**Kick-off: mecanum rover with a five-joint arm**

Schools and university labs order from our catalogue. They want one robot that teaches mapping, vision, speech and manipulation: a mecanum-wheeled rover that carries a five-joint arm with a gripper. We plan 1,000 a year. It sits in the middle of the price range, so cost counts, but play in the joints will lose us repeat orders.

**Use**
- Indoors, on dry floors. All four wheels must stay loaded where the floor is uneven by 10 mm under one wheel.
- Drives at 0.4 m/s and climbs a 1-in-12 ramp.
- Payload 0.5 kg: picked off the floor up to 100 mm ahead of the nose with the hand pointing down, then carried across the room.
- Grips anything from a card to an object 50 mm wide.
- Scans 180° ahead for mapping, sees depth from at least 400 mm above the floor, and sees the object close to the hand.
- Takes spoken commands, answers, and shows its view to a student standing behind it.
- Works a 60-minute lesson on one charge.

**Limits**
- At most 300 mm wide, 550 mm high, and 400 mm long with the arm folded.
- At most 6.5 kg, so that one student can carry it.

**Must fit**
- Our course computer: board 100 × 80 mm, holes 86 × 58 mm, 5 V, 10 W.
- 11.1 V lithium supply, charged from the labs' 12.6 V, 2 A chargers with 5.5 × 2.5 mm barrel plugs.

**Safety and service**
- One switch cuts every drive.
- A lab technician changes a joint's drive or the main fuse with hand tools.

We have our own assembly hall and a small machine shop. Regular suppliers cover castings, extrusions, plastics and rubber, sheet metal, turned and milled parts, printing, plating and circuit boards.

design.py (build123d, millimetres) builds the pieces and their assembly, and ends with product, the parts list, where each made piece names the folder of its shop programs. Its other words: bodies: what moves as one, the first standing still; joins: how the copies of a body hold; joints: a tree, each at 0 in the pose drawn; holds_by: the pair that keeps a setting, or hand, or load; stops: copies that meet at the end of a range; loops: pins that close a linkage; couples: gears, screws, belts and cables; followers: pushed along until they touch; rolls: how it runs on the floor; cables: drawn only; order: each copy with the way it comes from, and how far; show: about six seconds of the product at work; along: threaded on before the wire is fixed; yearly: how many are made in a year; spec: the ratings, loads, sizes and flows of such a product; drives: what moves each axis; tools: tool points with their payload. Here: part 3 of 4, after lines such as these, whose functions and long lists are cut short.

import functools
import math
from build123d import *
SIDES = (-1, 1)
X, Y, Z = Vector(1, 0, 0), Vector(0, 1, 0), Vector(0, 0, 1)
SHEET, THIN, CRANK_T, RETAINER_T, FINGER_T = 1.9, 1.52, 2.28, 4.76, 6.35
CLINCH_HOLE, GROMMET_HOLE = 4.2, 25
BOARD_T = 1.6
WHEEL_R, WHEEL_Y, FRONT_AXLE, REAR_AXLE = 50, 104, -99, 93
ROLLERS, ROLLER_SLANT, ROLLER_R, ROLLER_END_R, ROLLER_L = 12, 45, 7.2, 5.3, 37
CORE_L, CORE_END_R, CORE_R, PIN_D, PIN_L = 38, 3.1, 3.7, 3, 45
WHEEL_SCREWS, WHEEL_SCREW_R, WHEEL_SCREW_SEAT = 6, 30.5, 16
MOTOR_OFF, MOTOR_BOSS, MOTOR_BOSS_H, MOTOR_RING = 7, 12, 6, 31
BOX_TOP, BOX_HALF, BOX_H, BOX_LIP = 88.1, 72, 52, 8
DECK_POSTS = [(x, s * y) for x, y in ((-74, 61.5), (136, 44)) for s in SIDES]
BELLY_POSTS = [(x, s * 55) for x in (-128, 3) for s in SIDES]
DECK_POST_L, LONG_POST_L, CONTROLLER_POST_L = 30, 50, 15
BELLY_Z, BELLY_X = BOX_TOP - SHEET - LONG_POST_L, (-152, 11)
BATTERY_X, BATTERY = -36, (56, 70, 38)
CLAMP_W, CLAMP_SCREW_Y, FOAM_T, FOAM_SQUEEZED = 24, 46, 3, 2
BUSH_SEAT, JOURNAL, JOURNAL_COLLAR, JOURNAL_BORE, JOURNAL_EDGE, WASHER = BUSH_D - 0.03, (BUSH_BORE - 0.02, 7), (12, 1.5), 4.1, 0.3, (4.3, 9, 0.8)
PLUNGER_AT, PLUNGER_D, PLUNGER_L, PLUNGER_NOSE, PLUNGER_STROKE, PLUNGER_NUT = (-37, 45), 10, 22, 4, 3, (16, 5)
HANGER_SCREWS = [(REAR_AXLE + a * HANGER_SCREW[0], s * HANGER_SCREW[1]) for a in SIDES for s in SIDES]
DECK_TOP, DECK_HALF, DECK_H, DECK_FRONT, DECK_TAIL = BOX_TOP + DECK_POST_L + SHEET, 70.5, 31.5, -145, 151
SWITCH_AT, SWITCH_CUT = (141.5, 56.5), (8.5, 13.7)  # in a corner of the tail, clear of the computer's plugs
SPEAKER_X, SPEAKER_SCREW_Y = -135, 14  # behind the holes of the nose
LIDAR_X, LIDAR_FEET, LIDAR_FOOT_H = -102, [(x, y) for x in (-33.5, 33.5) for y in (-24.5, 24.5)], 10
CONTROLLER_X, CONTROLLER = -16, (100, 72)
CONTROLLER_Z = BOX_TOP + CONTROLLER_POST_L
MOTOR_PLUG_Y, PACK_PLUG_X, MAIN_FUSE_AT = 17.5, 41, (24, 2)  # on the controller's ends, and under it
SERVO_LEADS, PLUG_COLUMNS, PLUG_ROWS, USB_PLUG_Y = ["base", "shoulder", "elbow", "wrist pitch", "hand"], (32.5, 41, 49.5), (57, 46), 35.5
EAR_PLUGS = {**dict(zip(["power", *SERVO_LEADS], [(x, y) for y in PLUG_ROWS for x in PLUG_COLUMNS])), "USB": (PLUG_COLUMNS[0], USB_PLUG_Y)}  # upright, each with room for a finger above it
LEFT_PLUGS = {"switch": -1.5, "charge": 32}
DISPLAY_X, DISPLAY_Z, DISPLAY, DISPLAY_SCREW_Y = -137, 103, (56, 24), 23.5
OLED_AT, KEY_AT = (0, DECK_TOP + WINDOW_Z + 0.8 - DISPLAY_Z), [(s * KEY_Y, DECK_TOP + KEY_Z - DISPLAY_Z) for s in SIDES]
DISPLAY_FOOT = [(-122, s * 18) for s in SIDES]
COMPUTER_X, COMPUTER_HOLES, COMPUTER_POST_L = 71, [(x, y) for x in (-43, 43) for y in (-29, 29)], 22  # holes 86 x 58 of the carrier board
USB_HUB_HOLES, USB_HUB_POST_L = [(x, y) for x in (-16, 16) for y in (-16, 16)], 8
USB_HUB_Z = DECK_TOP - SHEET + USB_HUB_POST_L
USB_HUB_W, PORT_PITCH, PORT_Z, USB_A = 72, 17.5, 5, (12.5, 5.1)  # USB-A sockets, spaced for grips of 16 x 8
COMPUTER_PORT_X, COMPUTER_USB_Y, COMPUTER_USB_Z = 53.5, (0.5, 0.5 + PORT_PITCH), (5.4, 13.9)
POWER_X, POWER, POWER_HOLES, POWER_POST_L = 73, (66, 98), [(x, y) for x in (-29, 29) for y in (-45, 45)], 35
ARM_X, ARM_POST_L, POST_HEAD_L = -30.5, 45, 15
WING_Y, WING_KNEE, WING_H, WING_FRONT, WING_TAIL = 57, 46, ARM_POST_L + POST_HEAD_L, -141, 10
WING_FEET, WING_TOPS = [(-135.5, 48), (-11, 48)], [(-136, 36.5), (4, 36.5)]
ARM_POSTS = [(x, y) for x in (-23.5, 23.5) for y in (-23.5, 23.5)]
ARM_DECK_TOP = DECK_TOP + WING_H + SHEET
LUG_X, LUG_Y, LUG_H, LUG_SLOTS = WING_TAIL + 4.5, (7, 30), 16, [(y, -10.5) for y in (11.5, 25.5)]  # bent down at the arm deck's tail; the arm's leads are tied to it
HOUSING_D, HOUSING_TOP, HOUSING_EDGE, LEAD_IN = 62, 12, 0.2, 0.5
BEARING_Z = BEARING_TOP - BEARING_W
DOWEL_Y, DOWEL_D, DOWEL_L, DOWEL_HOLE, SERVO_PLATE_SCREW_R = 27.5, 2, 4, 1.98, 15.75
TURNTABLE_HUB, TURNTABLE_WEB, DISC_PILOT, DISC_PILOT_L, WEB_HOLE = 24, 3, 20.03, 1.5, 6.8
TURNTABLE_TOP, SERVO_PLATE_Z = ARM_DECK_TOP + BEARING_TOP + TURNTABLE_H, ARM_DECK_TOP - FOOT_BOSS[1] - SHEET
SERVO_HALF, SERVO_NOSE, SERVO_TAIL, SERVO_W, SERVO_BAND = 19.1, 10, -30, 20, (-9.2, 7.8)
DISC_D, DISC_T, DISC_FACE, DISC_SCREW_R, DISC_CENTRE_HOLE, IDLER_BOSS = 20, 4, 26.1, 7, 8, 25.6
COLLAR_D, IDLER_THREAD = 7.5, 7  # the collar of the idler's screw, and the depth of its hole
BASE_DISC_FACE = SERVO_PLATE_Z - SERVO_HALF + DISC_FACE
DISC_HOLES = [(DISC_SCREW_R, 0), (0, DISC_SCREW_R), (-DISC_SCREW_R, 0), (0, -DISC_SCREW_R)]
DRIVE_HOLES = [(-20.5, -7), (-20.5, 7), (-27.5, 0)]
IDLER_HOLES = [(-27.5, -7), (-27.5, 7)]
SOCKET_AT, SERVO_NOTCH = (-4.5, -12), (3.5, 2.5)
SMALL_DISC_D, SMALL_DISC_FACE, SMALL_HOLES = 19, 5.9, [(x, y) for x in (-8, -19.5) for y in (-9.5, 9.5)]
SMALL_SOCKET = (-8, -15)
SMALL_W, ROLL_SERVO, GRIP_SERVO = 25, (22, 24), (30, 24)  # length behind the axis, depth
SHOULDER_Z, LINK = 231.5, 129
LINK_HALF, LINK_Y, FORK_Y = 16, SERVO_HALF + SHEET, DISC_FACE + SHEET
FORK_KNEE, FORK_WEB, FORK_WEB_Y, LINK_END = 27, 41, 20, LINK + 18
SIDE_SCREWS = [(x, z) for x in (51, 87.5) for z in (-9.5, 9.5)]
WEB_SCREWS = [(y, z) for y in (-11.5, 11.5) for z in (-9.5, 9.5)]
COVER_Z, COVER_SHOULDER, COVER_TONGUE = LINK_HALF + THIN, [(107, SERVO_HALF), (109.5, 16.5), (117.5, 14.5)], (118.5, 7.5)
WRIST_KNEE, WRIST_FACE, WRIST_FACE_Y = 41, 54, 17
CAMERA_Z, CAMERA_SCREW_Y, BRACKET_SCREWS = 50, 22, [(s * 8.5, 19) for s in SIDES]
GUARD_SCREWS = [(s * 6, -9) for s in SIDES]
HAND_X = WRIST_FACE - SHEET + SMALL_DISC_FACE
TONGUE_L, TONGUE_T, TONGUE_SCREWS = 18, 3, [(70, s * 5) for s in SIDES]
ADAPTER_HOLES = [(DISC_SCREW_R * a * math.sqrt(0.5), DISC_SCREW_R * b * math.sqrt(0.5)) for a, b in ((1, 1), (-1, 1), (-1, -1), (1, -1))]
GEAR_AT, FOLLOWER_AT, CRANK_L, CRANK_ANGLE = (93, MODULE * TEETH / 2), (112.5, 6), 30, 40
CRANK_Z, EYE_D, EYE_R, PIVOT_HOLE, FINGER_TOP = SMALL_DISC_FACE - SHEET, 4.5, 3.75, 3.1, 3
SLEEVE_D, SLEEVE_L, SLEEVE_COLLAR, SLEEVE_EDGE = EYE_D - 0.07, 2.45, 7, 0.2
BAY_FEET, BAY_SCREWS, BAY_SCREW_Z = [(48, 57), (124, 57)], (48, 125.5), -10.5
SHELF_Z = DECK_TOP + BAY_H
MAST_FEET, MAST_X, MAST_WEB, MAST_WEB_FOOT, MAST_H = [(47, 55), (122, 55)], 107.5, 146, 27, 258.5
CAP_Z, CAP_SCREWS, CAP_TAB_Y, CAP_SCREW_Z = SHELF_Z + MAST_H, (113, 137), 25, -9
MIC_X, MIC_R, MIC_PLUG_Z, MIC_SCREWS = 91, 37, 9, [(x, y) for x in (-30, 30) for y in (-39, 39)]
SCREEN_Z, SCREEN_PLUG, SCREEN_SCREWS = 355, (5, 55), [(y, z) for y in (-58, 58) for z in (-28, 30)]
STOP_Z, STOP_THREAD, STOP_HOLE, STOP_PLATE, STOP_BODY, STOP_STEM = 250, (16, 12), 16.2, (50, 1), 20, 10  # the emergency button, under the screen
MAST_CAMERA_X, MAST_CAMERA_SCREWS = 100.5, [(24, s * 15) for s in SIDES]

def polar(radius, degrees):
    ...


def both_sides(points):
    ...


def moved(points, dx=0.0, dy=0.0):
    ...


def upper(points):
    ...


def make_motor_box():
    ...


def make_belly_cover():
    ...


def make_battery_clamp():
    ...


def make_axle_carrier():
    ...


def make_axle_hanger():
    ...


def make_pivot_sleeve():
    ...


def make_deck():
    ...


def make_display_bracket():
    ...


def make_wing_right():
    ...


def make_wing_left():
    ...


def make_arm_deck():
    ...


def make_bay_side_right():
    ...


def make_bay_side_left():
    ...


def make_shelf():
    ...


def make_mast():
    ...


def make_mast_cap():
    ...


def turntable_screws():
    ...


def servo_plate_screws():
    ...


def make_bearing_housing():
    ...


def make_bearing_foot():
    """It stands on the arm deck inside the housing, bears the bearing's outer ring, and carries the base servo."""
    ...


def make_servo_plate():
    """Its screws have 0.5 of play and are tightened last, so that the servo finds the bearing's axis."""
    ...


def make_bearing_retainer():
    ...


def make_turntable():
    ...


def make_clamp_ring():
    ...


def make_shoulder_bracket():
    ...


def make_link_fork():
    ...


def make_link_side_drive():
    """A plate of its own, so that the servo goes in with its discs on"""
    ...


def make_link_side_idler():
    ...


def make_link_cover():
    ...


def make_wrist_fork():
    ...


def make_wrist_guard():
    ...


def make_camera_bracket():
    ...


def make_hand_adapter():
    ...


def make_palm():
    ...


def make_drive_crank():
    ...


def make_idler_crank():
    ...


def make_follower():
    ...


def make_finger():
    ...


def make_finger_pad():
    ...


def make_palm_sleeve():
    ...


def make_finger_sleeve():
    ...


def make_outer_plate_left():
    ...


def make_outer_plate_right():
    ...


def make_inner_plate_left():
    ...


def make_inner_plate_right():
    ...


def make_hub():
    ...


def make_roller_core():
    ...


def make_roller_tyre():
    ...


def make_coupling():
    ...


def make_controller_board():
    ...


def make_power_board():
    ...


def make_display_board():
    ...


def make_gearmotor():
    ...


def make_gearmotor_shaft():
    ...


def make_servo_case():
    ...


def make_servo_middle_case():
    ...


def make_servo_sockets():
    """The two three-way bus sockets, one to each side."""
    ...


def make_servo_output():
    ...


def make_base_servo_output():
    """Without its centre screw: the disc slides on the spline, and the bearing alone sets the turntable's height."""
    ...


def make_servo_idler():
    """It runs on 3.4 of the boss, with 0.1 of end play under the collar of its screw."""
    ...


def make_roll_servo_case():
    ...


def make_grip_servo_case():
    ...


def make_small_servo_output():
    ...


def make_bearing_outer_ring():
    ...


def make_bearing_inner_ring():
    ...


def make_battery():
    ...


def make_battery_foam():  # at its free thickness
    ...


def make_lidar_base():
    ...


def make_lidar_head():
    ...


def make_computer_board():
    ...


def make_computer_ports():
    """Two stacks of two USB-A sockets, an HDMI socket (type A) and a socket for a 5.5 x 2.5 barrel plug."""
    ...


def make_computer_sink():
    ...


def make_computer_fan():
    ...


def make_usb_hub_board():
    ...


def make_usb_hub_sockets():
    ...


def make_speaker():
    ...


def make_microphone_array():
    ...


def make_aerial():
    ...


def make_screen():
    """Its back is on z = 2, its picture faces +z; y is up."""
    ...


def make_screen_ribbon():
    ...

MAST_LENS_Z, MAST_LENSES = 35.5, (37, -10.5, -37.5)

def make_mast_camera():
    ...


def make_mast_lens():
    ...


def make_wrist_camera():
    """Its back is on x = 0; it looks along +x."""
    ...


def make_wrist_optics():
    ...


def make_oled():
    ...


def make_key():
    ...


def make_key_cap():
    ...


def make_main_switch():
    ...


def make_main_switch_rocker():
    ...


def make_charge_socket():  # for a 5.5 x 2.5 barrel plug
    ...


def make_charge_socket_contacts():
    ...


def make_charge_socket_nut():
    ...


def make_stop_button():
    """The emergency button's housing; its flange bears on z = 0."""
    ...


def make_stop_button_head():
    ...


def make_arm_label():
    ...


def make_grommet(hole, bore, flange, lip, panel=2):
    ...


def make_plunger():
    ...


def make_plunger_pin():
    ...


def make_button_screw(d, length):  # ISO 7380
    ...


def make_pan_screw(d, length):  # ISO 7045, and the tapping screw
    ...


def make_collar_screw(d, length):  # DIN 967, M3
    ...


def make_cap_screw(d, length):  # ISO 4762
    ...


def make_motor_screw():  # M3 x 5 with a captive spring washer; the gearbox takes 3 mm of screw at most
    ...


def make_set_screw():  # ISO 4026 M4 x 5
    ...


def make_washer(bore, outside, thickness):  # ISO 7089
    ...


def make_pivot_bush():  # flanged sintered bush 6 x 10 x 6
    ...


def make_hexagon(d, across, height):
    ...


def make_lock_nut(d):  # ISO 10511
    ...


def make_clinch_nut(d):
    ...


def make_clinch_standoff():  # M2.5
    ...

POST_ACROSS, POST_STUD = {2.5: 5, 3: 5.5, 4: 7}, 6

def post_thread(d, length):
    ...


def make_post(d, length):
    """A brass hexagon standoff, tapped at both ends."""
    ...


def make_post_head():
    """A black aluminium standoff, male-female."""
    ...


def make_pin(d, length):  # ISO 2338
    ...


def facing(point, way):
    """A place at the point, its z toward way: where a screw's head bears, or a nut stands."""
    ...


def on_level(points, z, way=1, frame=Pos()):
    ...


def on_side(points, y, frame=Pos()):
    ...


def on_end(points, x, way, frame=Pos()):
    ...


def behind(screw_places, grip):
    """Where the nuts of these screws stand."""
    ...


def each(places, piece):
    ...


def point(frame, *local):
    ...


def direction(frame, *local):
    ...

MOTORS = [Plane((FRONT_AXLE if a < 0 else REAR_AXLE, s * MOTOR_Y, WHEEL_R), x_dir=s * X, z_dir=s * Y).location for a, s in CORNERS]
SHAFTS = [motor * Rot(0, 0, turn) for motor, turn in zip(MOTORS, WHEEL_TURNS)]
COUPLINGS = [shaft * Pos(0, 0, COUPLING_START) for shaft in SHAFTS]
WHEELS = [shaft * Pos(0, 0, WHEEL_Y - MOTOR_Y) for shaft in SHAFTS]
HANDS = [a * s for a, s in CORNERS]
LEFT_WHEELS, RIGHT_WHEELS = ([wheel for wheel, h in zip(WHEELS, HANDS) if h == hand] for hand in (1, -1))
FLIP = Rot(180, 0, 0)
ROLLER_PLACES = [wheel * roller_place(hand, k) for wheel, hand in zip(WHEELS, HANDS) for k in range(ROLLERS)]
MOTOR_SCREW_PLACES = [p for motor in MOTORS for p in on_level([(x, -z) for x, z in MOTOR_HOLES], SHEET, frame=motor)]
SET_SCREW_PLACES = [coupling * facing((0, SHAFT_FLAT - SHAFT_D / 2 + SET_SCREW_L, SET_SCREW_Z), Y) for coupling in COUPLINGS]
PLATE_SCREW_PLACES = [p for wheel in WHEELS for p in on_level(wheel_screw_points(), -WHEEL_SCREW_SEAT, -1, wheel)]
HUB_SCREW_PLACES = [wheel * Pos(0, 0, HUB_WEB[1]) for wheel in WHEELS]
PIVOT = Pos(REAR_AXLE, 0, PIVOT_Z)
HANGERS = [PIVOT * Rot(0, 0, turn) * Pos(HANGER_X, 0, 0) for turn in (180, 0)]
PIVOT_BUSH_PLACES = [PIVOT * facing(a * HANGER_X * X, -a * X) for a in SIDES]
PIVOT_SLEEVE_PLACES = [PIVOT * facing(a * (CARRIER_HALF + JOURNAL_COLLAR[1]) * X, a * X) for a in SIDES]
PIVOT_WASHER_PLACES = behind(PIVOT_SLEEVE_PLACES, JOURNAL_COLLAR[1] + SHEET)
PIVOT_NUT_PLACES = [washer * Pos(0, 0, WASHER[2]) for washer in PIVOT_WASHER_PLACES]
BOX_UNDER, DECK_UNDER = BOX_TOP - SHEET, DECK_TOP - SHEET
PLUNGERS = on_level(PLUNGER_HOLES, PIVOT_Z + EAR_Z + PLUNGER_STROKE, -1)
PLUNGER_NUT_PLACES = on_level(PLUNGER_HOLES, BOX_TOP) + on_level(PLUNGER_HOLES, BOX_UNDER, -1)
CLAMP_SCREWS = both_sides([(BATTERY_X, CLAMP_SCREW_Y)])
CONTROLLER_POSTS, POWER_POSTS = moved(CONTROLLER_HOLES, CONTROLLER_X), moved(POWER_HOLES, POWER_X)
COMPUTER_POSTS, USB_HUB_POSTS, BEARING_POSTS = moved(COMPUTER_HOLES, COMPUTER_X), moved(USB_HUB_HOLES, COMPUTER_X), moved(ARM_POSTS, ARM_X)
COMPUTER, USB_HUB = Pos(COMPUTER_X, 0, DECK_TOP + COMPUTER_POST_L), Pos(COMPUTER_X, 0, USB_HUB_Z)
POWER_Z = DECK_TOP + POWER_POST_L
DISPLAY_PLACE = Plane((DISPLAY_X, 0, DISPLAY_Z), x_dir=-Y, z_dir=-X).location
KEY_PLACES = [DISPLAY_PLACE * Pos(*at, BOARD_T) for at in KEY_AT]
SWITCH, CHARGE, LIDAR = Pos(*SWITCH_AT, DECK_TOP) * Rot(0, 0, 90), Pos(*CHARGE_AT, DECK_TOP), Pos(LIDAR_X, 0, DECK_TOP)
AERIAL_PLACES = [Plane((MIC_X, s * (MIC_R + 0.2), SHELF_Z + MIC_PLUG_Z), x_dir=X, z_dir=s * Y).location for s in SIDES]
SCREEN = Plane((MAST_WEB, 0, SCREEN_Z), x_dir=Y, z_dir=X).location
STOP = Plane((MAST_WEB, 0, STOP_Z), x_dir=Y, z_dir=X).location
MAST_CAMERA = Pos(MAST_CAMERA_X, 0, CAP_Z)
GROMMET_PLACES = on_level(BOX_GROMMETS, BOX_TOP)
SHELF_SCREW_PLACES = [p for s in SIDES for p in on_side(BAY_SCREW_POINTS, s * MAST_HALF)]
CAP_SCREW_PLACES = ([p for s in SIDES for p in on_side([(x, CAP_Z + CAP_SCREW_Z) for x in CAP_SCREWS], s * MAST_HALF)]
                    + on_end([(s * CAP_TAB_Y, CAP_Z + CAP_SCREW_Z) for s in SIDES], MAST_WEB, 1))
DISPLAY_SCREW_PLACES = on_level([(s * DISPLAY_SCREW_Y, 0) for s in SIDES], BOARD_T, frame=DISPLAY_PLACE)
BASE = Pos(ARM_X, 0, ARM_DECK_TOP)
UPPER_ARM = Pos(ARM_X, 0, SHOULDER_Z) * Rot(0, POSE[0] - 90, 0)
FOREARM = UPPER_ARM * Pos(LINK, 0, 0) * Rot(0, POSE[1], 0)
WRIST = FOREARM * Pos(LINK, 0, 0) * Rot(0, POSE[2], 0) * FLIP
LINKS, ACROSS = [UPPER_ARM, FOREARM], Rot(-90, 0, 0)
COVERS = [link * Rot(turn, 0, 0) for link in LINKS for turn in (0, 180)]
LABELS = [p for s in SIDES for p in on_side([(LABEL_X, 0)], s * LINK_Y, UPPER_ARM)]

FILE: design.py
BASE_SERVO = Pos(ARM_X, 0, SERVO_PLATE_Z - SERVO_HALF)
SERVOS = [BASE_SERVO, Plane((ARM_X, 0, SHOULDER_Z), x_dir=Z, z_dir=Y).location, *(link * Pos(LINK, 0, 0) * ACROSS for link in LINKS)]
DISCS = [BASE_SERVO, UPPER_ARM * ACROSS, FOREARM * ACROSS, WRIST * FLIP * ACROSS * Rot(0, 0, 45)]
SERVO_SCREW_PLACES = on_level(DRIVE_HOLES, LINK_Y, frame=BASE_SERVO) + [p for servo in SERVOS[1:] for p in on_level(DRIVE_HOLES, LINK_Y, 1, servo) + on_level(IDLER_HOLES, -LINK_Y, -1, servo)]
CHEEK_SCREW_PLACES, DISC_SCREW_PLACES = ([p for disc in DISCS[1:] for p in on_level(DISC_HOLES, s * FORK_Y, s, disc)] for s in SIDES)  # on the idlers, and on the driven discs
IDLER_SCREW_PLACES = [servo * facing((0, 0, -IDLER_BOSS), -Z) for servo in SERVOS[1:]]
SIDE_SCREW_PLACES = [p for link in LINKS for s in (1, -1) for p in on_side(SIDE_SCREWS, s * LINK_Y, link)]
WEB_SCREW_PLACES = [p for link in LINKS for p in on_end(WEB_SCREWS, FORK_WEB - SHEET, -1, link)]
BRACKET_SCREW_PLACES = on_end(BRACKET_SCREWS, WRIST_FACE, 1, WRIST)
ROLL_SERVO_PLACE = WRIST * Plane((WRIST_FACE - SHEET, 0, 0), x_dir=Z, z_dir=X).location
ADAPTER = WRIST * Plane((HAND_X, 0, 0), x_dir=Z, z_dir=X).location
WRIST_CAMERA = WRIST * Pos(WRIST_FACE - SHEET, 0, CAMERA_Z)

# Gripper: the driven side first
GRIP_SERVO_PLACE = WRIST * Pos(*GEAR_AT, -SHEET) * Rot(0, 0, 90)
GRIP_SIDES, THROW = (1, -1), polar(CRANK_L, CRANK_ANGLE)
CRANKS, FOLLOWERS = ([WRIST * Pos(x, s * y, CRANK_Z) * Rot(0, 0, s * CRANK_ANGLE) for s in GRIP_SIDES] for x, y in (GEAR_AT, FOLLOWER_AT))
FINGERS = [WRIST * Pos(GEAR_AT[0] + THROW[0], s * (GEAR_AT[1] + THROW[1]), FINGER_TOP - FINGER_T / 2) * Rot(90 - 90 * s, 0, 0) for s in GRIP_SIDES]
PALM_SLEEVE_PLACES = [CRANKS[1], *FOLLOWERS]
FINGER_SLEEVE_PLACES = [link * Pos(CRANK_L, 0, 0) for pair in zip(CRANKS, FOLLOWERS) for link in pair]
GRIP_NUT_PLACES = [p * Pos(0, 0, -CRANK_Z - SHEET) * FLIP for p in PALM_SLEEVE_PLACES] + [p * Pos(0, 0, FINGER_TOP - FINGER_T - CRANK_Z) * FLIP for p in FINGER_SLEEVE_PLACES]

# Clinch nuts, by their thread and the piece that they are pressed into
COVER_NUTS = behind(on_side(upper(SIDE_SCREWS), LINK_Y) + on_side(upper(SIDE_SCREWS), -LINK_Y) + on_end(upper(WEB_SCREWS), FORK_WEB - SHEET, -1), SHEET + THIN)
CLINCH_NUTS = {
    2.5: {**{f"Link cover-{k}": [cover * nut for nut in COVER_NUTS] for k, cover in enumerate(COVERS, 1)},
          "Camera bracket-1": behind(BRACKET_SCREW_PLACES, 2 * SHEET),
          "Display bracket-1": behind(DISPLAY_SCREW_PLACES, BOARD_T + SHEET),
          "Mast cap-1": behind(CAP_SCREW_PLACES, 2 * SHEET)},
    3: {"Motor box-1": on_level(DISPLAY_FOOT, BOX_UNDER, -1) + on_level(HANGER_SCREWS, BOX_TOP),
        "Belly cover-1": on_level(CLAMP_SCREWS, BELLY_Z - THIN, -1),
        "Deck-1": on_level(moved(LIDAR_FEET, LIDAR_X) + both_sides(WING_FEET[:1] + BAY_FEET), DECK_UNDER, -1),
        **{f"Wing {name}-1": on_level([(x, s * y) for x, y in WING_FEET[1:]], DECK_TOP + THIN) + on_level([(x, s * y) for x, y in WING_TOPS], DECK_TOP + WING_H - THIN, -1)
           for name, s in (("left", -1), ("right", 1))},
        "Shelf-1": on_level(both_sides(MAST_FEET), SHELF_Z - SHEET, -1)},
    4: {"Shelf-1": behind(SHELF_SCREW_PLACES, 2 * SHEET)},
}
CLINCH_PLACES = {d: sum(hosts.values(), []) for d, hosts in CLINCH_NUTS.items()}

# The other screws, by name: standard, thread, length, finish, places. Those into the plastic cases of speaker, microphones, screen and mast camera meet brass inserts.
# Set screws and those into metal carry a locking patch, which isn't drawn
BRIGHT, BLACK, ZINC = "stainless steel", "blackened steel", "zinc steel"
SCREWS = {
    "Plate screw": ("TAPPING", 2.9, 32, BLACK, PLATE_SCREW_PLACES),
    "Hub screw": ("ISO7380", 4, 10, BLACK, HUB_SCREW_PLACES),
    "Pivot screw": ("ISO4762", 4, 20, BLACK, [sleeve * Pos(0, 0, JOURNAL[1]) for sleeve in PIVOT_SLEEVE_PLACES]),
    "Hanger screw": ("ISO7380", 3, 6, BRIGHT, on_level(HANGER_SCREWS, BOX_UNDER - SHEET, -1)),
    "Belly screw": ("ISO7380", 3, 6, BRIGHT, on_level(BELLY_POSTS, BOX_TOP) + on_level(BELLY_POSTS, BELLY_Z - THIN, -1)),
    "Clamp screw": ("ISO7380", 3, 5, BRIGHT, on_level(CLAMP_SCREWS, BELLY_Z + THIN)),
    "Controller screw": ("ISO7380", 3, 6, BRIGHT, on_level(CONTROLLER_POSTS, BOX_UNDER, -1) + on_level(CONTROLLER_POSTS, CONTROLLER_Z + BOARD_T)),
    "Display screw": ("ISO7380", 2.5, 5, BRIGHT, DISPLAY_SCREW_PLACES),
    "Display bracket screw": ("ISO7380", 3, 6, BRIGHT, on_level(DISPLAY_FOOT, BOX_TOP + SHEET)),
    "Deck screw": ("ISO4762", 4, 8, BLACK, on_level(DECK_POSTS, BOX_UNDER, -1) + on_level(DECK_POSTS[:2], DECK_TOP)),
    "Tail screw": ("ISO7380", 4, 8, BRIGHT, on_level(DECK_POSTS[2:], DECK_TOP)),
    "Post screw": ("ISO7380", 3, 6, BRIGHT, on_level(BEARING_POSTS + POWER_POSTS, DECK_UNDER, -1) + on_level(POWER_POSTS, POWER_Z + BOARD_T)),
    "Computer screw": ("ISO7380", 2.5, 6, BRIGHT, on_level(COMPUTER_POSTS, DECK_UNDER, -1) + on_level(COMPUTER_HOLES, BOARD_T, frame=COMPUTER)),
    "USB hub screw": ("ISO7380", 2.5, 6, BRIGHT, on_level(USB_HUB_HOLES, BOARD_T, frame=USB_HUB)),
    "Speaker screw": ("ISO7380", 3, 6, BRIGHT, on_level(both_sides([(SPEAKER_X, SPEAKER_SCREW_Y)]), BELLY_Z - THIN, -1)),
    "Lidar screw": ("ISO7380", 3, 14, BRIGHT, on_level(LIDAR_FEET, LIDAR_FOOT_H, frame=LIDAR)),
    "Wing screw": ("ISO7380", 3, 5, BRIGHT, on_level(both_sides(WING_FEET[:1]), DECK_TOP + THIN) + on_level(both_sides(WING_FEET[1:]), DECK_UNDER, -1)),
    "Arm deck screw": ("ISO7380", 3, 8, BRIGHT, on_level(both_sides(WING_TOPS), ARM_DECK_TOP)),
    "Bearing screw": ("ISO7380", 3, 22, ZINC, on_level(ARM_POSTS, HOUSING_TOP + SHEET, frame=BASE)),
    "Base disc screw": ("ISO4762", 2, 6, ZINC, on_level(moved(DISC_HOLES, ARM_X), BASE_DISC_FACE + TURNTABLE_WEB)),  # class 12.9, zinc flake, set to 0.4 N m
    "Servo plate screw": ("DIN967", 3, 6, BRIGHT, on_level(moved(servo_plate_screws(), ARM_X), SERVO_PLATE_Z, -1)),
    "Turntable screw": ("ISO7380", 3, 20, BRIGHT, on_level(moved(turntable_screws(), ARM_X), TURNTABLE_TOP + SHEET)),
    "Servo screw": ("ISO7045", 2, 6, BRIGHT, SERVO_SCREW_PLACES),
    "Cheek screw": ("ISO7045", 2, 5, BRIGHT, CHEEK_SCREW_PLACES),
    "Disc screw": ("ISO4762", 2, 5, ZINC, DISC_SCREW_PLACES),  # class 12.9, zinc flake, set to 0.4 N m: 1 kN each, so that four hold 4.2 N m by friction against the servo's 3.4
    "Idler screw": ("DIN967", 3, 6, BRIGHT, IDLER_SCREW_PLACES),
    "Side screw": ("ISO7380", 2.5, 5, BLACK, SIDE_SCREW_PLACES),
    "Web screw": ("ISO7380", 2.5, 5, BLACK, WEB_SCREW_PLACES),
    "Small servo screw": ("ISO7045", 2, 6, BRIGHT, [p for servo in (ROLL_SERVO_PLACE, GRIP_SERVO_PLACE) for p in on_level(SMALL_HOLES, SHEET, frame=servo)]),

    "Guard screw": ("ISO7045", 2, 6, BRIGHT, on_end(GUARD_SCREWS, -ROLL_SERVO[0] - THIN, -1, ROLL_SERVO_PLACE)),
    "Bracket screw": ("ISO7380", 2.5, 6, BLACK, BRACKET_SCREW_PLACES),
    "Wrist camera screw": ("ISO7380", 3, 6, BLACK, on_end([(s * CAMERA_SCREW_Y, 0) for s in SIDES], -SHEET, -1, WRIST_CAMERA)),
    "Adapter screw": ("ISO4762", 2, 6, BLACK, on_level(ADAPTER_HOLES, TONGUE_T, frame=ADAPTER)),
    "Palm screw": ("ISO7380", 2.5, 5, BLACK, on_level(TONGUE_SCREWS, -SHEET, -1, WRIST)),
    "Crank screw": ("ISO7045", 2, 5, BLACK, on_level([(s * DISC_SCREW_R, 0) for s in SIDES], CRANK_T, frame=CRANKS[0])),
    "Grip screw": ("ISO7380", 3, 14, BRIGHT, [p * Pos(0, 0, SLEEVE_L) for p in PALM_SLEEVE_PLACES + FINGER_SLEEVE_PLACES]),
    "Bay screw": ("ISO7380", 3, 6, BRIGHT, on_level(both_sides(BAY_FEET), DECK_TOP + SHEET)),
    "Shelf screw": ("ISO7380", 4, 6, BRIGHT, SHELF_SCREW_PLACES),
    "Microphone screw": ("ISO7380", 3, 6, BRIGHT, on_level(moved(MIC_SCREWS, MIC_X), SHELF_Z - SHEET, -1)),
    "Mast screw": ("ISO7380", 3, 10, BRIGHT, on_level(both_sides(MAST_FEET), SHELF_Z + SHEET)),
    "Cap screw": ("ISO7380", 2.5, 6, BRIGHT, CAP_SCREW_PLACES),
    "Screen screw": ("ISO7380", 2.5, 6, BLACK, on_level(SCREEN_SCREWS, -SHEET, -1, SCREEN)),
    "Mast camera screw": ("ISO7380", 3, 6, BRIGHT, on_level(MAST_CAMERA_SCREWS, -SHEET, -1, MAST_CAMERA)),
}


def screws(name):
    standard, d, length, _, places = SCREWS[name]
    return each(places, {"ISO7380": make_button_screw, "ISO4762": make_cap_screw, "DIN967": make_collar_screw}.get(standard, make_pan_screw)(d, length))


# ---- Words for the product's description

GREY, BLACK_ALUMINIUM, PALE, DARK = "#929497 anodised aluminium", "#2b2b2d anodised aluminium", "#cfd0d2 plastic", "#2a2a2c plastic"


def made(name, material, finish):
    return {name: {"folder": name.lower().replace(" ", "_"), "material": material, "finish": finish}}


def bought(name, material, finish, grams, *threads):
    return {"bought": name, "material": material, "finish": finish, "grams": grams, **({"threads": sum(threads, [])} if threads else {})}


def female(points, z, d, depth):
    pitch = {2: 0.4, 2.5: 0.45, 3: 0.5, 4: 0.7}[d]
    return [{"male": False, "d": d, "pitch": pitch, "from": [x, y, z], "to": [x, y, z + depth]} for x, y in points]


def post(d, length, grams):
    deep, across = post_thread(d, length), POST_ACROSS[d]
    return bought(f"hexagon standoff M{d} x {length}, female-female, {across} across flats, brass", "brass", "brass", grams, female([(0, 0)], 0, d, deep), female([(0, 0)], length, d, -deep))


def male(d, pitch, length):
    return [{"male": True, "d": d, "pitch": pitch, "from": [0, 0, 0], "to": [0, 0, -length]}]


def bought_screw(standard, d, length, finish, _):
    if standard == "DIN967":
        return bought(f"pan head screw with collar DIN 967 M{d} x {length}, collar {COLLAR_D}", finish, finish, 0.8, male(d, 0.5, length))
    return {"bought": f"{standard} {'' if standard == 'TAPPING' else 'M'}{d}x{length}", "finish": finish}


def copies(name, first=1, last=None):
    return [f"{name}-{k}" for k in range(first, (last or first) + 1)]


def put(names, way=(0, 0, 1), travel=40, frame=Pos()):
    return {"put": [names] if isinstance(names, str) else names, "from": direction(frame, *way), "travel": travel}


def fit(name, places, first=1, last=None, travel=12):
    """Steps that bring the copies first to last in along their own z, those of one direction together."""
    steps = {}
    for k in range(first, (last or len(places)) + 1):
        steps.setdefault(tuple(direction(places[k - 1], 0, 0, 1)), []).append(f"{name}-{k}")
    return [{"put": names, "from": list(way), "travel": travel} for way, names in steps.items()]


def drive(name, first=1, last=None):
    return fit(name, SCREWS[name][4], first, last, SCREWS[name][2] + 1)


def clinch_numbers(host):
    """For each thread that the piece has nuts of: the thread, and the first and the last copy."""
    for d, hosts in CLINCH_NUTS.items():
        if host in hosts:
            before = sum(len(hosts[name]) for name in list(hosts)[:list(hosts).index(host)])
            yield d, before + 1, before + len(hosts[host])


def nuts_of(*hosts):
    return [nut for host in hosts for d, first, last in clinch_numbers(host) for nut in copies(f"Clinch nut M{d}", first, last)]


def with_nuts(host):
    return [{"put": [host]}, *(step for d, first, last in clinch_numbers(host) for step in fit(f"Clinch nut M{d}", CLINCH_PLACES[d], first, last, 4))]


def group(name, steps):
    return {"group": name, "steps": steps}


def servo(k):
    middle = "Shoulder servo middle case-1" if k == 2 else f"Servo middle case-{max(1, k - 1)}"
    return [f"Servo case-{k}", middle, f"Servo sockets-{k}"] + ([f"Servo output-{k - 1}", f"Servo idler-{k - 1}"] if k > 1 else ["Base servo output-1"])


def gearmotor(k):
    return [f"Gearmotor-{k}", f"Gearmotor shaft-{k}"]


def wheel_plate(which, k):
    """The copy of the outer or inner plate on wheel k."""
    return f"{which} plate {'left' if HANDS[k - 1] > 0 else 'right'}-{HANDS[:k].count(HANDS[k - 1])}"


def wheel_rollers(k):
    return range((k - 1) * ROLLERS + 1, k * ROLLERS + 1)


def wheel_steps(k):
    wheel, inward, first = WHEELS[k - 1], (0, 0, -1), (k - 1) * WHEEL_SCREWS + 1
    # The tyre is moulded over its core, not slid on
    rollers = [group(f"roller {n}", [{"put": [f"Roller core-{n}"]}, *(put(f"Roller {part}-{n}", travel=PIN_L, frame=ROLLER_PLACES[n - 1]) for part in ("tyre", "pin"))]) for n in wheel_rollers(k)]
    steps = [{"put": [wheel_plate("Outer", k)]}, put(f"Hub-{k}", inward, 20, wheel), put([f"@roller {n}" for n in wheel_rollers(k)], inward, 45, wheel),
             put(wheel_plate("Inner", k), inward, 15, wheel), *drive("Plate screw", first, first + WHEEL_SCREWS - 1)]
    return [*rollers, group(f"wheel {k}", steps), put(f"Coupling-{k}", travel=20, frame=wheel), *fit("Set screw", SET_SCREW_PLACES, k, k, 6),
            put(f"@wheel {k}", travel=40, frame=wheel), *drive("Hub screw", k, k)]


def fork_screws(k):
    return [copy for name in ("Disc screw", "Cheek screw") for copy in copies(name, 4 * k - 3, 4 * k)]


def fork_steps(k):
    """A fork is screwed to its servo's driven disc, then to the idler."""
    return [*drive("Disc screw", 4 * k - 3, 4 * k), *drive("Cheek screw", 4 * k - 3, 4 * k), *drive("Idler screw", k, k)]


def link_copies(k):
    covers = copies("Link cover", 2 * k - 1, 2 * k)
    return [f"Link fork-{k}", f"Link side drive-{k}", f"Link side idler-{k}", *covers, *nuts_of(*covers), *copies("Side screw", 8 * k - 7, 8 * k), *copies("Web screw", 4 * k - 3, 4 * k),
            *servo(k + 2)[:3], *copies("Servo screw", 5 * k + 4, 5 * k + 8), f"Idler screw-{k + 1}", *servo(k + 1)[3:], *fork_screws(k)]


def link_steps(k, name):
    link, covers = LINKS[k - 1], (2 * k - 1, 2 * k)
    steps = [{"put": [f"Link fork-{k}"]}, *(put(f"@cover {n}", (1, 0, 0), 10, link) for n in covers), *drive("Web screw", 4 * k - 3, 4 * k),
             put(f"Link side drive-{k}", (0, 1, 0), 15), *drive("Side screw", 8 * k - 7, 8 * k - 4), put(servo(k + 2), (0, -1, 0), 55), *drive("Servo screw", 5 * k + 4, 5 * k + 6),
             put(f"Link side idler-{k}", (0, -1, 0), 50), *drive("Side screw", 8 * k - 3, 8 * k), *drive("Servo screw", 5 * k + 7, 5 * k + 8)]
    return [*(group(f"cover {n}", with_nuts(f"Link cover-{n}")) for n in covers), group(name, steps), put(f"@{name}", (1, 0, 0), 45, link), *fork_steps(k)]


def hinge(name, on, moves, frame, axis, limits=None):
    return {"name": name, "type": "hinge", "on": on, "moves": moves, "at": point(frame, 0, 0, 0), "axis": direction(frame, *axis), **({"range": list(limits)} if limits else {})}


def cable(d, *runs, radius=5):
    """A black lead through the corners of its runs, each (body, frame, corner, ...), bent round them at radius diameters, or as there is room."""
    corners = [(body, (frame * Pos(*corner)).position) for body, frame, *rest in runs for corner in rest]
    legs = [b - a for (_, a), (_, b) in zip(corners, corners[1:])]
    turns = [0, *(math.tan(math.radians(a.get_angle(b)) / 2) for a, b in zip(legs, legs[1:])), 0]
    room = [leg.length / max(a + b, 0.01) for leg, a, b in zip(legs, turns, turns[1:])]
    back = [0, *(turn * min(radius * d, 0.98 * a, 0.98 * b) for turn, a, b in zip(turns[1:], room, room[1:])), 0]
    ends = [(corners[k + end][0], corners[k + end][1] + leg.normalized() * (back[k], -back[k + 1])[end], leg.normalized()) for k, leg in enumerate(legs) for end in (0, 1)]
    return {"d": d, "finish": "black rubber", "through": [[body, [round(v, 2) for v in at], [round(v, 4) for v in way]] for body, at, way in ends]}


def on_chassis(*corners):
    return ("chassis", Pos(), *corners)


# ---- Cable ways
# The arm's leads go on last. They are plugged into the controller through the deck's hatch, and from there on pass through no hole.
# Cable ties hold them on the arm deck's lug, at the foot and the top of the shoulder servo, once on the upper arm's back and twice on the forearm's right side (through the slots of cover and side), and on the camera bracket. The labels cover the upper arm's side slots, and are slit there for the tie.
# Between two ties they run free, bound in spiral wrap, and bow outside the cheeks of elbow and wrist. The shortest length, and what the joint's whole range takes: base 135 for 107, shoulder 110 for 95, elbow 184 for 124, wrist 146 for 120, roll 115 for 75
# Ties at the posts and in the mast's flange keep the pull off the other plugs; ties, wrap and plugs aren't drawn

BUS_D, FLAT_D, USB_D, CAMERA_LEAD_D, MOTOR_LEAD_D, PACK_LEAD_D = 1.4, 2, 2.5, 3, 3, 3.6
PLUG_Z, PLUG_Y, PLUG_DEPTH = CONTROLLER_Z + BOARD_T + 3, CONTROLLER[1] / 2, 8
PORT_X, HUB_FRONT, HUB_BACK, HUB_Z = COMPUTER_X + COMPUTER_PORT_X, COMPUTER_X - USB_HUB_W / 2, COMPUTER_X + USB_HUB_W / 2, USB_HUB_Z + PORT_Z
PLUG_ROOM = 32  # from a socket's face to its lead's corner: a grip of 22, and the bend
COMPUTER_Z, TAIL_X = DECK_TOP + COMPUTER_POST_L, PORT_X + PLUG_ROOM
OUTLET_X, OUTLET_Z, MIC_Z = POWER_X + POWER[0] / 2 - PLUG_DEPTH, POWER_Z + BOARD_T + 3, SHELF_Z + MIC_PLUG_Z
BUS_X, BUS_Y, BUS_Z = ARM_X + SOCKET_AT[0], SOCKET_AT[1], SERVO_PLATE_Z - SERVO_HALF + SOCKET_AT[1]
SOCKET_X, SCREEN_PLUG_AT = LINK + SOCKET_AT[0], (MAST_WEB + SCREEN_PLUG[0], SCREEN_Z - 53)
ROLL_SOCKET, LOOP_X, LOOP_Y = (WRIST_FACE - SHEET + SMALL_SOCKET[1], SMALL_SOCKET[0]), 27, 23.5
GATHER_Z, LUG_LANE, STACK_PITCH, BASE_LOOP_Z = 146, 14, 1.8, TURNTABLE_TOP + 5.5  # the leads gather under the lug, rise behind the arm deck, and loop over the clamp ring
LANES = {"shoulder": BUS_Y, "elbow": -3, "wrist pitch": 1.5, "hand": 6, "camera": 11}  # where they lie across the shoulder
BUNDLE = {"camera": 0, "hand": 2.5, "wrist pitch": 4.3}  # those that go on past the elbow, side by side
BACK_LANE, FLANK_LANE, FLANK_X, BOW_Y, ON_BACK = 17, -5, (58, 80), 46, -COVER_Z - BUS_D / 2 - 0.2


def side_plug(name, lane):
    """From a plug on the controller's left edge out to its lane."""
    return [(CONTROLLER_X + LEFT_PLUGS[name], y, PLUG_Z) for y in (PLUG_DEPTH - PLUG_Y, lane)]


def ear_plug(name, top):
    """From an upright plug on the controller's ear straight up through the hatch."""
    x, y = EAR_PLUGS[name]
    return [(CONTROLLER_X + x, y, z) for z in (PLUG_Z, top)]


def port(y, z):
    """From behind its plug into one of the computer's sockets."""
    return [(x, y, COMPUTER_Z + z) for x in (TAIL_X, PORT_X)]


def usb(stack, level):
    return port(COMPUTER_USB_Y[stack], COMPUTER_USB_Z[level])


def motor_lead(a, s):
    axle, edge = FRONT_AXLE if a < 0 else REAR_AXLE, CONTROLLER_X + a * CONTROLLER[0] / 2
    return cable(MOTOR_LEAD_D, on_chassis((edge, s * MOTOR_PLUG_Y, PLUG_Z), (edge + 14 * a, s * MOTOR_PLUG_Y, PLUG_Z), (axle, s * 7.5, 100)),
                 ("chassis" if a < 0 else "rear axle", Pos(), (axle, s * 7.5, WHEEL_R + MOTOR_OFF + 14)))


def stop_lead(k):
    """From a tab of the stop button down inside the mast, and out behind the deck's tail."""
    z, lane = STOP_Z - 3 + 6 * k, SWITCH_AT[1] + 2 + 3 * k
    return [(MAST_WEB + STOP_PLATE[1] - STOP_BODY - 5.5, 0, z), (112, 0, z), (112, 40, z - 10), (138, lane, z - 25), (138, lane, 205), (TAIL_X, lane, 175)]


def switch_lead(k):
    """From the controller, one core to the main switch and one to the stop button in line with it."""
    x, lane, z, end = CONTROLLER_X + LEFT_PLUGS["switch"] + 1 - 2 * k, -48 - 2 * k, 96 - 2 * k, stop_lead(0)[::-1] if k else [(*SWITCH_AT, DECK_TOP - 16)]
    return cable(BUS_D, on_chassis((x, PLUG_DEPTH - PLUG_Y, PLUG_Z), (x, lane, PLUG_Z), (-5, lane, z), (38, lane, z), (45, -30, z), (115, -30, z), (115, end[0][1], z), (*end[0][:2], z), *end))


def clear_of(face, d):
    """Where the middle of a lead lies that is tied to a face."""
    return face + d / 2 + 0.2


def base_loop(name, d, y, low, reach, z):
    """Up the lug at the arm deck's tail, where it is tied, out to the rear, and round toward the turntable."""
    x = clear_of(LUG_X, d)
    return (x, y, low), (x, y, z), (reach, y + 3.7 * d, z), (reach, LANES[name], z)


def to_turntable(name):
    outward = (len(SERVO_LEADS) - 1 - SERVO_LEADS.index(name)) * STACK_PITCH
    low = GATHER_Z + outward
    return on_chassis(*ear_plug(name, low), *base_loop(name, BUS_D, LUG_LANE + outward, low, 44 + outward, BASE_LOOP_Z))


def over_shoulder(name, d, z=BASE_LOOP_Z):
    """Up the shoulder servo's back, tied at its top, and in a hump and a bow out of the fork to the upper arm's tie."""
    x, y, bow = clear_of(ARM_X + SERVO_W / 2, d), LANES[name], -30 - 4 * d
    tied = BACK_LANE - BUNDLE[name] if name in BUNDLE else y
    return ("turntable", Pos(), (x, y, z), (x, y, SHOULDER_Z + 33)), ("upper arm", UPPER_ARM, (31, y, bow), (52, y, bow), (72, tied, -clear_of(COVER_Z, d)))


def on_flank(name, d, x):
    """On the forearm's right side, where the camera never comes."""
    return x, clear_of(LINK_Y, d), FLANK_LANE - BUNDLE[name]


def round_elbow(name, d):
    """From the upper arm's tie in a bow outside the right cheek to the forearm's two ties."""
    out = BUNDLE[name]
    return (("upper arm", UPPER_ARM, (86 + out / 2, BACK_LANE - out, -clear_of(COVER_Z, d)), (106, BOW_Y - out, -26 - out), (LINK + 17 + out, BOW_Y, -26 - out)),
            ("forearm", FOREARM, (2, BOW_Y, -27 - out), (26, BOW_Y - 8, -16 - out), *(on_flank(name, d, x) for x in FLANK_X)))


def round_wrist(name, d, z, end_y):
    """On in a bow outside the wrist's cheek, and through the tie on the camera bracket's back."""
    out, x = BUNDLE[name], -clear_of(2 * SHEET - WRIST_FACE, d)
    return ("forearm", FOREARM, (LINK - 7, BOW_Y + out, -2 - out)), ("wrist", WRIST, (26, -BOW_Y - 6 - 1.5 * out, 20), (x, -36 - out, z), (x, end_y, z))


def into_servo(body, link, z):
    """Over the end of the cover into the socket of the link's servo."""
    return body, link, (108, BUS_Y, z), (SOCKET_X, BUS_Y, z), (SOCKET_X, BUS_Y, -SERVO_W / 2)


if __name__ == "__main__":
    assembly = Compound(children=[
        Pos(0, 0, BOX_TOP) * make_motor_box(),  # Motor box-1
        Pos(0, 0, BELLY_Z) * make_belly_cover(),  # Belly cover-1
        Pos(BATTERY_X, 0, BELLY_Z) * make_battery(),  # Battery-1
        Pos(BATTERY_X, 0, BELLY_Z) * make_battery_clamp(),  # Battery clamp-1
        Pos(BATTERY_X, 0, BELLY_Z + BATTERY[2] + FOAM_SQUEEZED) * make_battery_foam(),  # Battery foam-1
        PIVOT * make_axle_carrier(),  # Axle carrier-1
        *each(HANGERS, make_axle_hanger()),  # Axle hanger
        *each(PIVOT_BUSH_PLACES, make_pivot_bush()),  # Pivot bush
        *each(PIVOT_SLEEVE_PLACES, make_pivot_sleeve()),  # Pivot sleeve
        *each(PIVOT_WASHER_PLACES, make_washer(*WASHER)),  # Pivot washer
        *each(PIVOT_NUT_PLACES, make_lock_nut(4)),  # Pivot nut
        *each(PLUNGERS, make_plunger()),  # Plunger
        *each(PLUNGERS, make_plunger_pin()),  # Plunger pin
        *each(PLUNGER_NUT_PLACES, make_hexagon(PLUNGER_D, *PLUNGER_NUT)),  # Plunger nut
        *each(MOTORS, make_gearmotor()),  # Gearmotor
        *each(SHAFTS, make_gearmotor_shaft()),  # Gearmotor shaft
        *each(MOTOR_SCREW_PLACES, make_motor_screw()),  # Motor screw
        *each(COUPLINGS, make_coupling()),  # Coupling
        *each(SET_SCREW_PLACES, make_set_screw()),  # Set screw
        *each(WHEELS, make_hub()),  # Hub
        *each(LEFT_WHEELS, make_outer_plate_left()),  # Outer plate left
        *each(RIGHT_WHEELS, make_outer_plate_right()),  # Outer plate right
        *each([wheel * FLIP for wheel in LEFT_WHEELS], make_inner_plate_left()),  # Inner plate left
        *each([wheel * FLIP for wheel in RIGHT_WHEELS], make_inner_plate_right()),  # Inner plate right
        *each(ROLLER_PLACES, make_roller_tyre()),  # Roller tyre
        *each(ROLLER_PLACES, make_roller_core()),  # Roller core
        *each([place * Pos(0, 0, -PIN_L / 2) for place in ROLLER_PLACES], make_pin(PIN_D, PIN_L)),  # Roller pin
        Pos(CONTROLLER_X, 0, CONTROLLER_Z) * make_controller_board(),  # Controller board-1
        Pos(DISPLAY_X, 0, BOX_TOP) * make_display_bracket(),  # Display bracket-1
        DISPLAY_PLACE * make_display_board(),  # Display board-1
        DISPLAY_PLACE * Pos(*OLED_AT, BOARD_T) * make_oled(),  # Display-1
        *each(KEY_PLACES, make_key()),  # Key
        *each(KEY_PLACES, make_key_cap()),  # Key cap
        Pos(0, 0, DECK_TOP) * make_deck(),  # Deck-1
        *each(on_level(DECK_POSTS, BOX_TOP), make_post(4, DECK_POST_L)),  # Deck post
        *each(on_level(BELLY_POSTS, BELLY_Z), make_post(3, LONG_POST_L)),  # Long post
        *each(on_level(BEARING_POSTS, DECK_TOP), make_post(3, ARM_POST_L)),  # Arm post
        *each(on_level(BEARING_POSTS, DECK_TOP + ARM_POST_L), make_post_head()),  # Arm post head
        *each(on_level(CONTROLLER_POSTS, BOX_TOP), make_post(3, CONTROLLER_POST_L)),  # Controller post
        *each(on_level(POWER_POSTS, DECK_TOP), make_post(3, POWER_POST_L)),  # Power board post
        *each(on_level(COMPUTER_POSTS, DECK_TOP), make_post(2.5, COMPUTER_POST_L)),  # Computer post
        *each(on_level(USB_HUB_POSTS, DECK_UNDER), make_clinch_standoff()),  # USB hub post
        *each(GROMMET_PLACES, make_grommet(GROMMET_HOLE, 19, 30, 2)),  # Grommet
        *each(CLINCH_PLACES[2.5], make_clinch_nut(2.5)),  # Clinch nut M2.5
        *each(CLINCH_PLACES[3], make_clinch_nut(3)),  # Clinch nut M3
        *each(CLINCH_PLACES[4], make_clinch_nut(4)),  # Clinch nut M4
        SWITCH * make_main_switch(),  # Main switch-1
        SWITCH * make_main_switch_rocker(),  # Main switch rocker-1
        CHARGE * make_charge_socket(),  # Charge socket-1
        CHARGE * make_charge_socket_contacts(),  # Charge socket contacts-1
        CHARGE * Pos(0, 0, 2 - SHEET) * make_charge_socket_nut(),  # Charge socket nut-1
        Pos(SPEAKER_X, 0, BELLY_Z) * FLIP * make_speaker(),  # Speaker-1
        USB_HUB * make_usb_hub_board(),  # USB hub-1
        USB_HUB * make_usb_hub_sockets(),  # USB hub sockets-1
        COMPUTER * make_computer_board(),  # Computer-1
        COMPUTER * make_computer_ports(),  # Computer ports-1
        COMPUTER * make_computer_sink(),  # Computer heat sink-1
        COMPUTER * make_computer_fan(),  # Computer fan-1
        Pos(POWER_X, 0, POWER_Z) * make_power_board(),  # Power board-1
        LIDAR * make_lidar_base(),  # Lidar-1
        LIDAR * make_lidar_head(),  # Lidar head-1
        Pos(0, 0, DECK_TOP) * make_wing_left(),  # Wing left-1
        Pos(0, 0, DECK_TOP) * make_wing_right(),  # Wing right-1
        BASE * make_arm_deck(),  # Arm deck-1
        Pos(ARM_X, 0, SERVO_PLATE_Z) * make_servo_plate(),  # Servo plate-1
        BASE * make_bearing_foot(),  # Bearing foot-1
        BASE * make_bearing_housing(),  # Bearing housing-1
        BASE * Pos(0, DOWEL_Y, -SHEET) * make_pin(DOWEL_D, DOWEL_L),  # Housing dowel-1
        BASE * Pos(0, 0, BEARING_Z) * make_bearing_retainer(),  # Bearing retainer-1
        BASE * Pos(0, 0, BEARING_Z) * make_bearing_outer_ring(),  # Bearing outer ring-1
        BASE * Pos(0, 0, BEARING_Z) * make_bearing_inner_ring(),  # Bearing inner ring-1
        BASE * Pos(0, 0, HOUSING_TOP) * make_clamp_ring(),  # Clamp ring-1
        Pos(ARM_X, 0, TURNTABLE_TOP) * make_turntable(),  # Turntable-1
        Pos(ARM_X, 0, TURNTABLE_TOP) * make_shoulder_bracket(),  # Shoulder bracket-1
        *each(SERVOS, make_servo_case()),  # Servo case
        *each(SERVOS[:1] + SERVOS[2:], make_servo_middle_case()),  # Servo middle case
        SERVOS[1] * make_servo_middle_case(),  # Shoulder servo middle case-1
        *each(SERVOS, make_servo_sockets()),  # Servo sockets
        DISCS[0] * make_base_servo_output(),  # Base servo output-1
        *each(DISCS[1:], make_servo_output()),  # Servo output
        *each(DISCS[1:], make_servo_idler()),  # Servo idler
        *each(LINKS, make_link_fork()),  # Link fork
        *each(LINKS, make_link_side_drive()),  # Link side drive
        *each(LINKS, make_link_side_idler()),  # Link side idler
        *each(COVERS, make_link_cover()),  # Link cover
        *each(LABELS, make_arm_label()),  # Arm label
        WRIST * make_wrist_fork(),  # Wrist fork-1
        WRIST * make_wrist_guard(),  # Wrist guard-1
        WRIST * Pos(WRIST_FACE - SHEET, 0, 0) * make_camera_bracket(),  # Camera bracket-1
        WRIST_CAMERA * make_wrist_camera(),  # Wrist camera-1
        WRIST_CAMERA * make_wrist_optics(),  # Wrist camera optics-1
        ROLL_SERVO_PLACE * make_roll_servo_case(),  # Roll servo case-1
        ROLL_SERVO_PLACE * Rot(0, 0, 45) * make_small_servo_output(),  # Roll servo output-1
        ADAPTER * make_hand_adapter(),  # Hand adapter-1
        WRIST * make_palm(),  # Palm-1
        GRIP_SERVO_PLACE * make_grip_servo_case(),  # Grip servo case-1
        CRANKS[0] * Pos(0, 0, -SMALL_DISC_FACE) * make_small_servo_output(),  # Grip servo output-1
        CRANKS[0] * make_drive_crank(),  # Drive crank-1
        CRANKS[1] * make_idler_crank(),  # Idler crank-1
        *each(FOLLOWERS, make_follower()),  # Follower
        *each(FINGERS, make_finger()),  # Finger
        *each(FINGERS, make_finger_pad()),  # Finger pad
        *each(PALM_SLEEVE_PLACES, make_palm_sleeve()),  # Palm sleeve
        *each(FINGER_SLEEVE_PLACES, make_finger_sleeve()),  # Finger sleeve
        *each(GRIP_NUT_PLACES, make_lock_nut(3)),  # Grip nut
        Pos(0, 0, DECK_TOP) * make_bay_side_left(),  # Bay side left-1
        Pos(0, 0, DECK_TOP) * make_bay_side_right(),  # Bay side right-1
        Pos(0, 0, SHELF_Z) * make_shelf(),  # Shelf-1
        Pos(MIC_X, 0, SHELF_Z) * make_microphone_array(),  # Microphone array-1
        *each(AERIAL_PLACES, make_aerial()),  # Aerial
        Pos(0, 0, SHELF_Z) * make_mast(),  # Mast-1
        Pos(0, 0, CAP_Z) * make_mast_cap(),  # Mast cap-1

        SCREEN * make_screen(),  # Screen-1
        SCREEN * make_screen_ribbon(),  # Screen ribbon-1
        STOP * make_washer(STOP_HOLE, *STOP_PLATE),  # Stop plate-1
        STOP * Pos(0, 0, STOP_PLATE[1]) * make_stop_button(),  # Stop button-1
        STOP * Pos(0, 0, STOP_PLATE[1]) * make_stop_button_head(),  # Stop button head-1
        STOP * Pos(0, 0, -SHEET) * FLIP * make_hexagon(STOP_THREAD[0], 20, 4),  # Stop button nut-1
        MAST_CAMERA * make_mast_camera(),  # Mast camera-1
        *each(on_end([(y, MAST_LENS_Z) for y in MAST_LENSES], 3, -1, MAST_CAMERA), make_mast_lens()),  # Mast camera lens
        *screws("Plate screw"),  # Plate screw
        *screws("Hub screw"),  # Hub screw
        *screws("Pivot screw"),  # Pivot screw
        *screws("Hanger screw"),  # Hanger screw
        *screws("Belly screw"),  # Belly screw
        *screws("Clamp screw"),  # Clamp screw
        *screws("Controller screw"),  # Controller screw
        *screws("Display screw"),  # Display screw
        *screws("Display bracket screw"),  # Display bracket screw
        *screws("Deck screw"),  # Deck screw
        *screws("Tail screw"),  # Tail screw
        *screws("Post screw"),  # Post screw
        *screws("Computer screw"),  # Computer screw
        *screws("USB hub screw"),  # USB hub screw
        *screws("Speaker screw"),  # Speaker screw
        *screws("Lidar screw"),  # Lidar screw
        *screws("Wing screw"),  # Wing screw
        *screws("Arm deck screw"),  # Arm deck screw
        *screws("Bearing screw"),  # Bearing screw
        *screws("Base disc screw"),  # Base disc screw
        *screws("Servo plate screw"),  # Servo plate screw
        *screws("Turntable screw"),  # Turntable screw
        *screws("Servo screw"),  # Servo screw
        *screws("Cheek screw"),  # Cheek screw
        *screws("Disc screw"),  # Disc screw
        *screws("Idler screw"),  # Idler screw
        *screws("Side screw"),  # Side screw
        *screws("Web screw"),  # Web screw
        *screws("Small servo screw"),  # Small servo screw
        *screws("Guard screw"),  # Guard screw
        *screws("Bracket screw"),  # Bracket screw
        *screws("Wrist camera screw"),  # Wrist camera screw
        *screws("Adapter screw"),  # Adapter screw
        *screws("Palm screw"),  # Palm screw
        *screws("Crank screw"),  # Crank screw
        *screws("Grip screw"),  # Grip screw
        *screws("Bay screw"),  # Bay screw
        *screws("Shelf screw"),  # Shelf screw
        *screws("Microphone screw"),  # Microphone screw
        *screws("Mast screw"),  # Mast screw
        *screws("Cap screw"),  # Cap screw
        *screws("Screen screw"),  # Screen screw
        *screws("Mast camera screw"),  # Mast camera screw
    ])

GEARMOTOR = "gear motor 37 mm, 12 V, 100 rpm, 0.35 N m, encoder"
SERVO = "serial bus servo 40 x 20, 11.1 V, 3.4 N m stall at 3 A, 240 degrees, with its discs"
ROLL_SERVO_NAME, GRIP_SERVO_NAME = (f"compact serial bus servo, 11.1 V, {torque} N m stall at {amps} A, 240 degrees, with its disc" for torque, amps in ((1.2, 1), (2.1, 2)))
BEARING, LIDAR_NAME, COMPUTER_NAME = "ball bearing 6808-2RS, 40 x 52 x 7", "time-of-flight lidar with its brushless scan motor, USB, 5 V 2 W", "embedded GPU computer on a 100 x 80 carrier, with heat sink and fan, 5 V 10 W"
USB_HUB_NAME, SCREEN_NAME = "powered USB hub board, 5 V 3 A", "7 inch HDMI touch screen in its case, 5 V 2.5 W"
MAST_CAMERA_NAME, WRIST_CAMERA_NAME = "structured-light depth camera 165 x 40 x 30 on its foot, USB, 5 V 2.4 W", "stereo depth camera 76 x 30 x 17, USB, 5 V 2.3 W"
KEY, SWITCH_NAME, SOCKET_NAME = "tactile switch 6 x 6, surface mount, with round cap", "rectangular rocker switch 15 x 10.5, cut-out 13.5 x 8.5, 1-pole, 3 A", "DC barrel socket, panel 5.5 x 2.5, M12, 24 V 5 A"
PLUNGER_NAME = "spring plunger M10 x 22, pin, socket, steel, heavy spring, 25 to 50 N"
STOP_NAME = "latching emergency stop button for a 16 mm hole, red 40 mm head, turned to release, 1 break contact, with yellow plate"
FOLDED = ["Motor box", "Belly cover", "Battery clamp", "Axle carrier", "Axle hanger", "Deck", "Display bracket", "Wing left", "Wing right", "Arm deck", "Bay side left", "Bay side right", "Shelf", "Mast",
          "Mast cap", "Servo plate", "Shoulder bracket", "Link fork", "Link side drive", "Link side idler", "Link cover", "Wrist fork", "Wrist guard", "Camera bracket"]
WRIST_COPIES = ["Wrist fork-1", "Wrist guard-1", "Camera bracket-1", *nuts_of("Camera bracket-1"), "Wrist camera-1", "Wrist camera optics-1", "Roll servo case-1", *copies("Small servo screw", 1, 4), *copies("Guard screw", 1, 2),
                *copies("Bracket screw", 1, 2), *copies("Wrist camera screw", 1, 2), *servo(4)[3:], *fork_screws(3)]
AXIAL, OUTWARD, PALM_SIDE = (0, 0, 1), (1, 0, 0), (0, 0, -1)

product = {
    "name": "Mecanum rover with a five-joint arm",
    "yearly": 1000,
    "pieces": {
        **{k: v for name in FOLDED for k, v in made(name, "aluminium 5052-H32", GREY).items()},
        **{k: v for name in ("Hand adapter", "Palm", "Drive crank", "Idler crank", "Follower", "Finger") for k, v in made(name, "aluminium 6061-T6", BLACK_ALUMINIUM).items()},
        **{k: v for name in ("Bearing retainer", "Clamp ring") for k, v in made(name, "aluminium 6061-T6", "clear anodised aluminium").items()},
        **{k: v for name in ("Turntable", "Bearing housing", "Bearing foot") for k, v in made(name, "aluminium 6061-T6", "polished aluminium").items()},  # left bright from the lathe, so that the seats keep their size
        **{k: v for name in ("Palm sleeve", "Finger sleeve") for k, v in made(name, "brass C360", "nickel").items()}, **made("Coupling", "brass C360", "brass"),
        **made("Pivot sleeve", "free-cutting steel 11SMnPb30", "nickel"),
        **{k: v for which in ("Outer", "Inner") for hand in ("left", "right") for k, v in made(f"{which} plate {hand}", "PA6-GF30", PALE).items()},
        **made("Hub", "PA6-GF30", DARK), **made("Roller core", "PA6", DARK), **made("Roller tyre", "TPU", "#2a2a2c rubber"), **made("Finger pad", "rubber NR", "black rubber"),
        **made("Controller board", "FR4", "#1b3a8c plastic"), **made("Power board", "FR4", "#1b3a8c plastic"), **made("Display board", "FR4", "black plastic"),
        "Gearmotor": bought(GEARMOTOR, "steel", "zinc steel", 170, female(moved([polar(MOTOR_RING / 2, 30 + 60 * k) for k in range(6)], 0, -MOTOR_OFF), 0, 3, -3)),
        "Gearmotor shaft": bought(GEARMOTOR, "steel", "steel", 7),
        "Servo case": bought(SERVO, "pa6, glass-filled", DARK, 54, female(DRIVE_HOLES, SERVO_HALF, 2, -5), female(IDLER_HOLES, -SERVO_HALF, 2, 5), female([(0, 0)], -IDLER_BOSS, 3, IDLER_THREAD)),
        "Servo middle case": bought(SERVO, "aluminium", BLACK_ALUMINIUM, 6),
        "Shoulder servo middle case": bought(SERVO, "aluminium", "#f59a2f anodised aluminium", 6),
        "Servo sockets": bought(SERVO, "pa66", "white plastic", 1),
        **{name: bought(SERVO, "aluminium", BLACK_ALUMINIUM, 5, female(DISC_HOLES, DISC_FACE, 2, -DISC_T)) for name in ("Servo output", "Base servo output")},
        "Servo idler": bought(SERVO, "aluminium", BLACK_ALUMINIUM, 2.5, female(DISC_HOLES, -DISC_FACE, 2, DISC_T)),
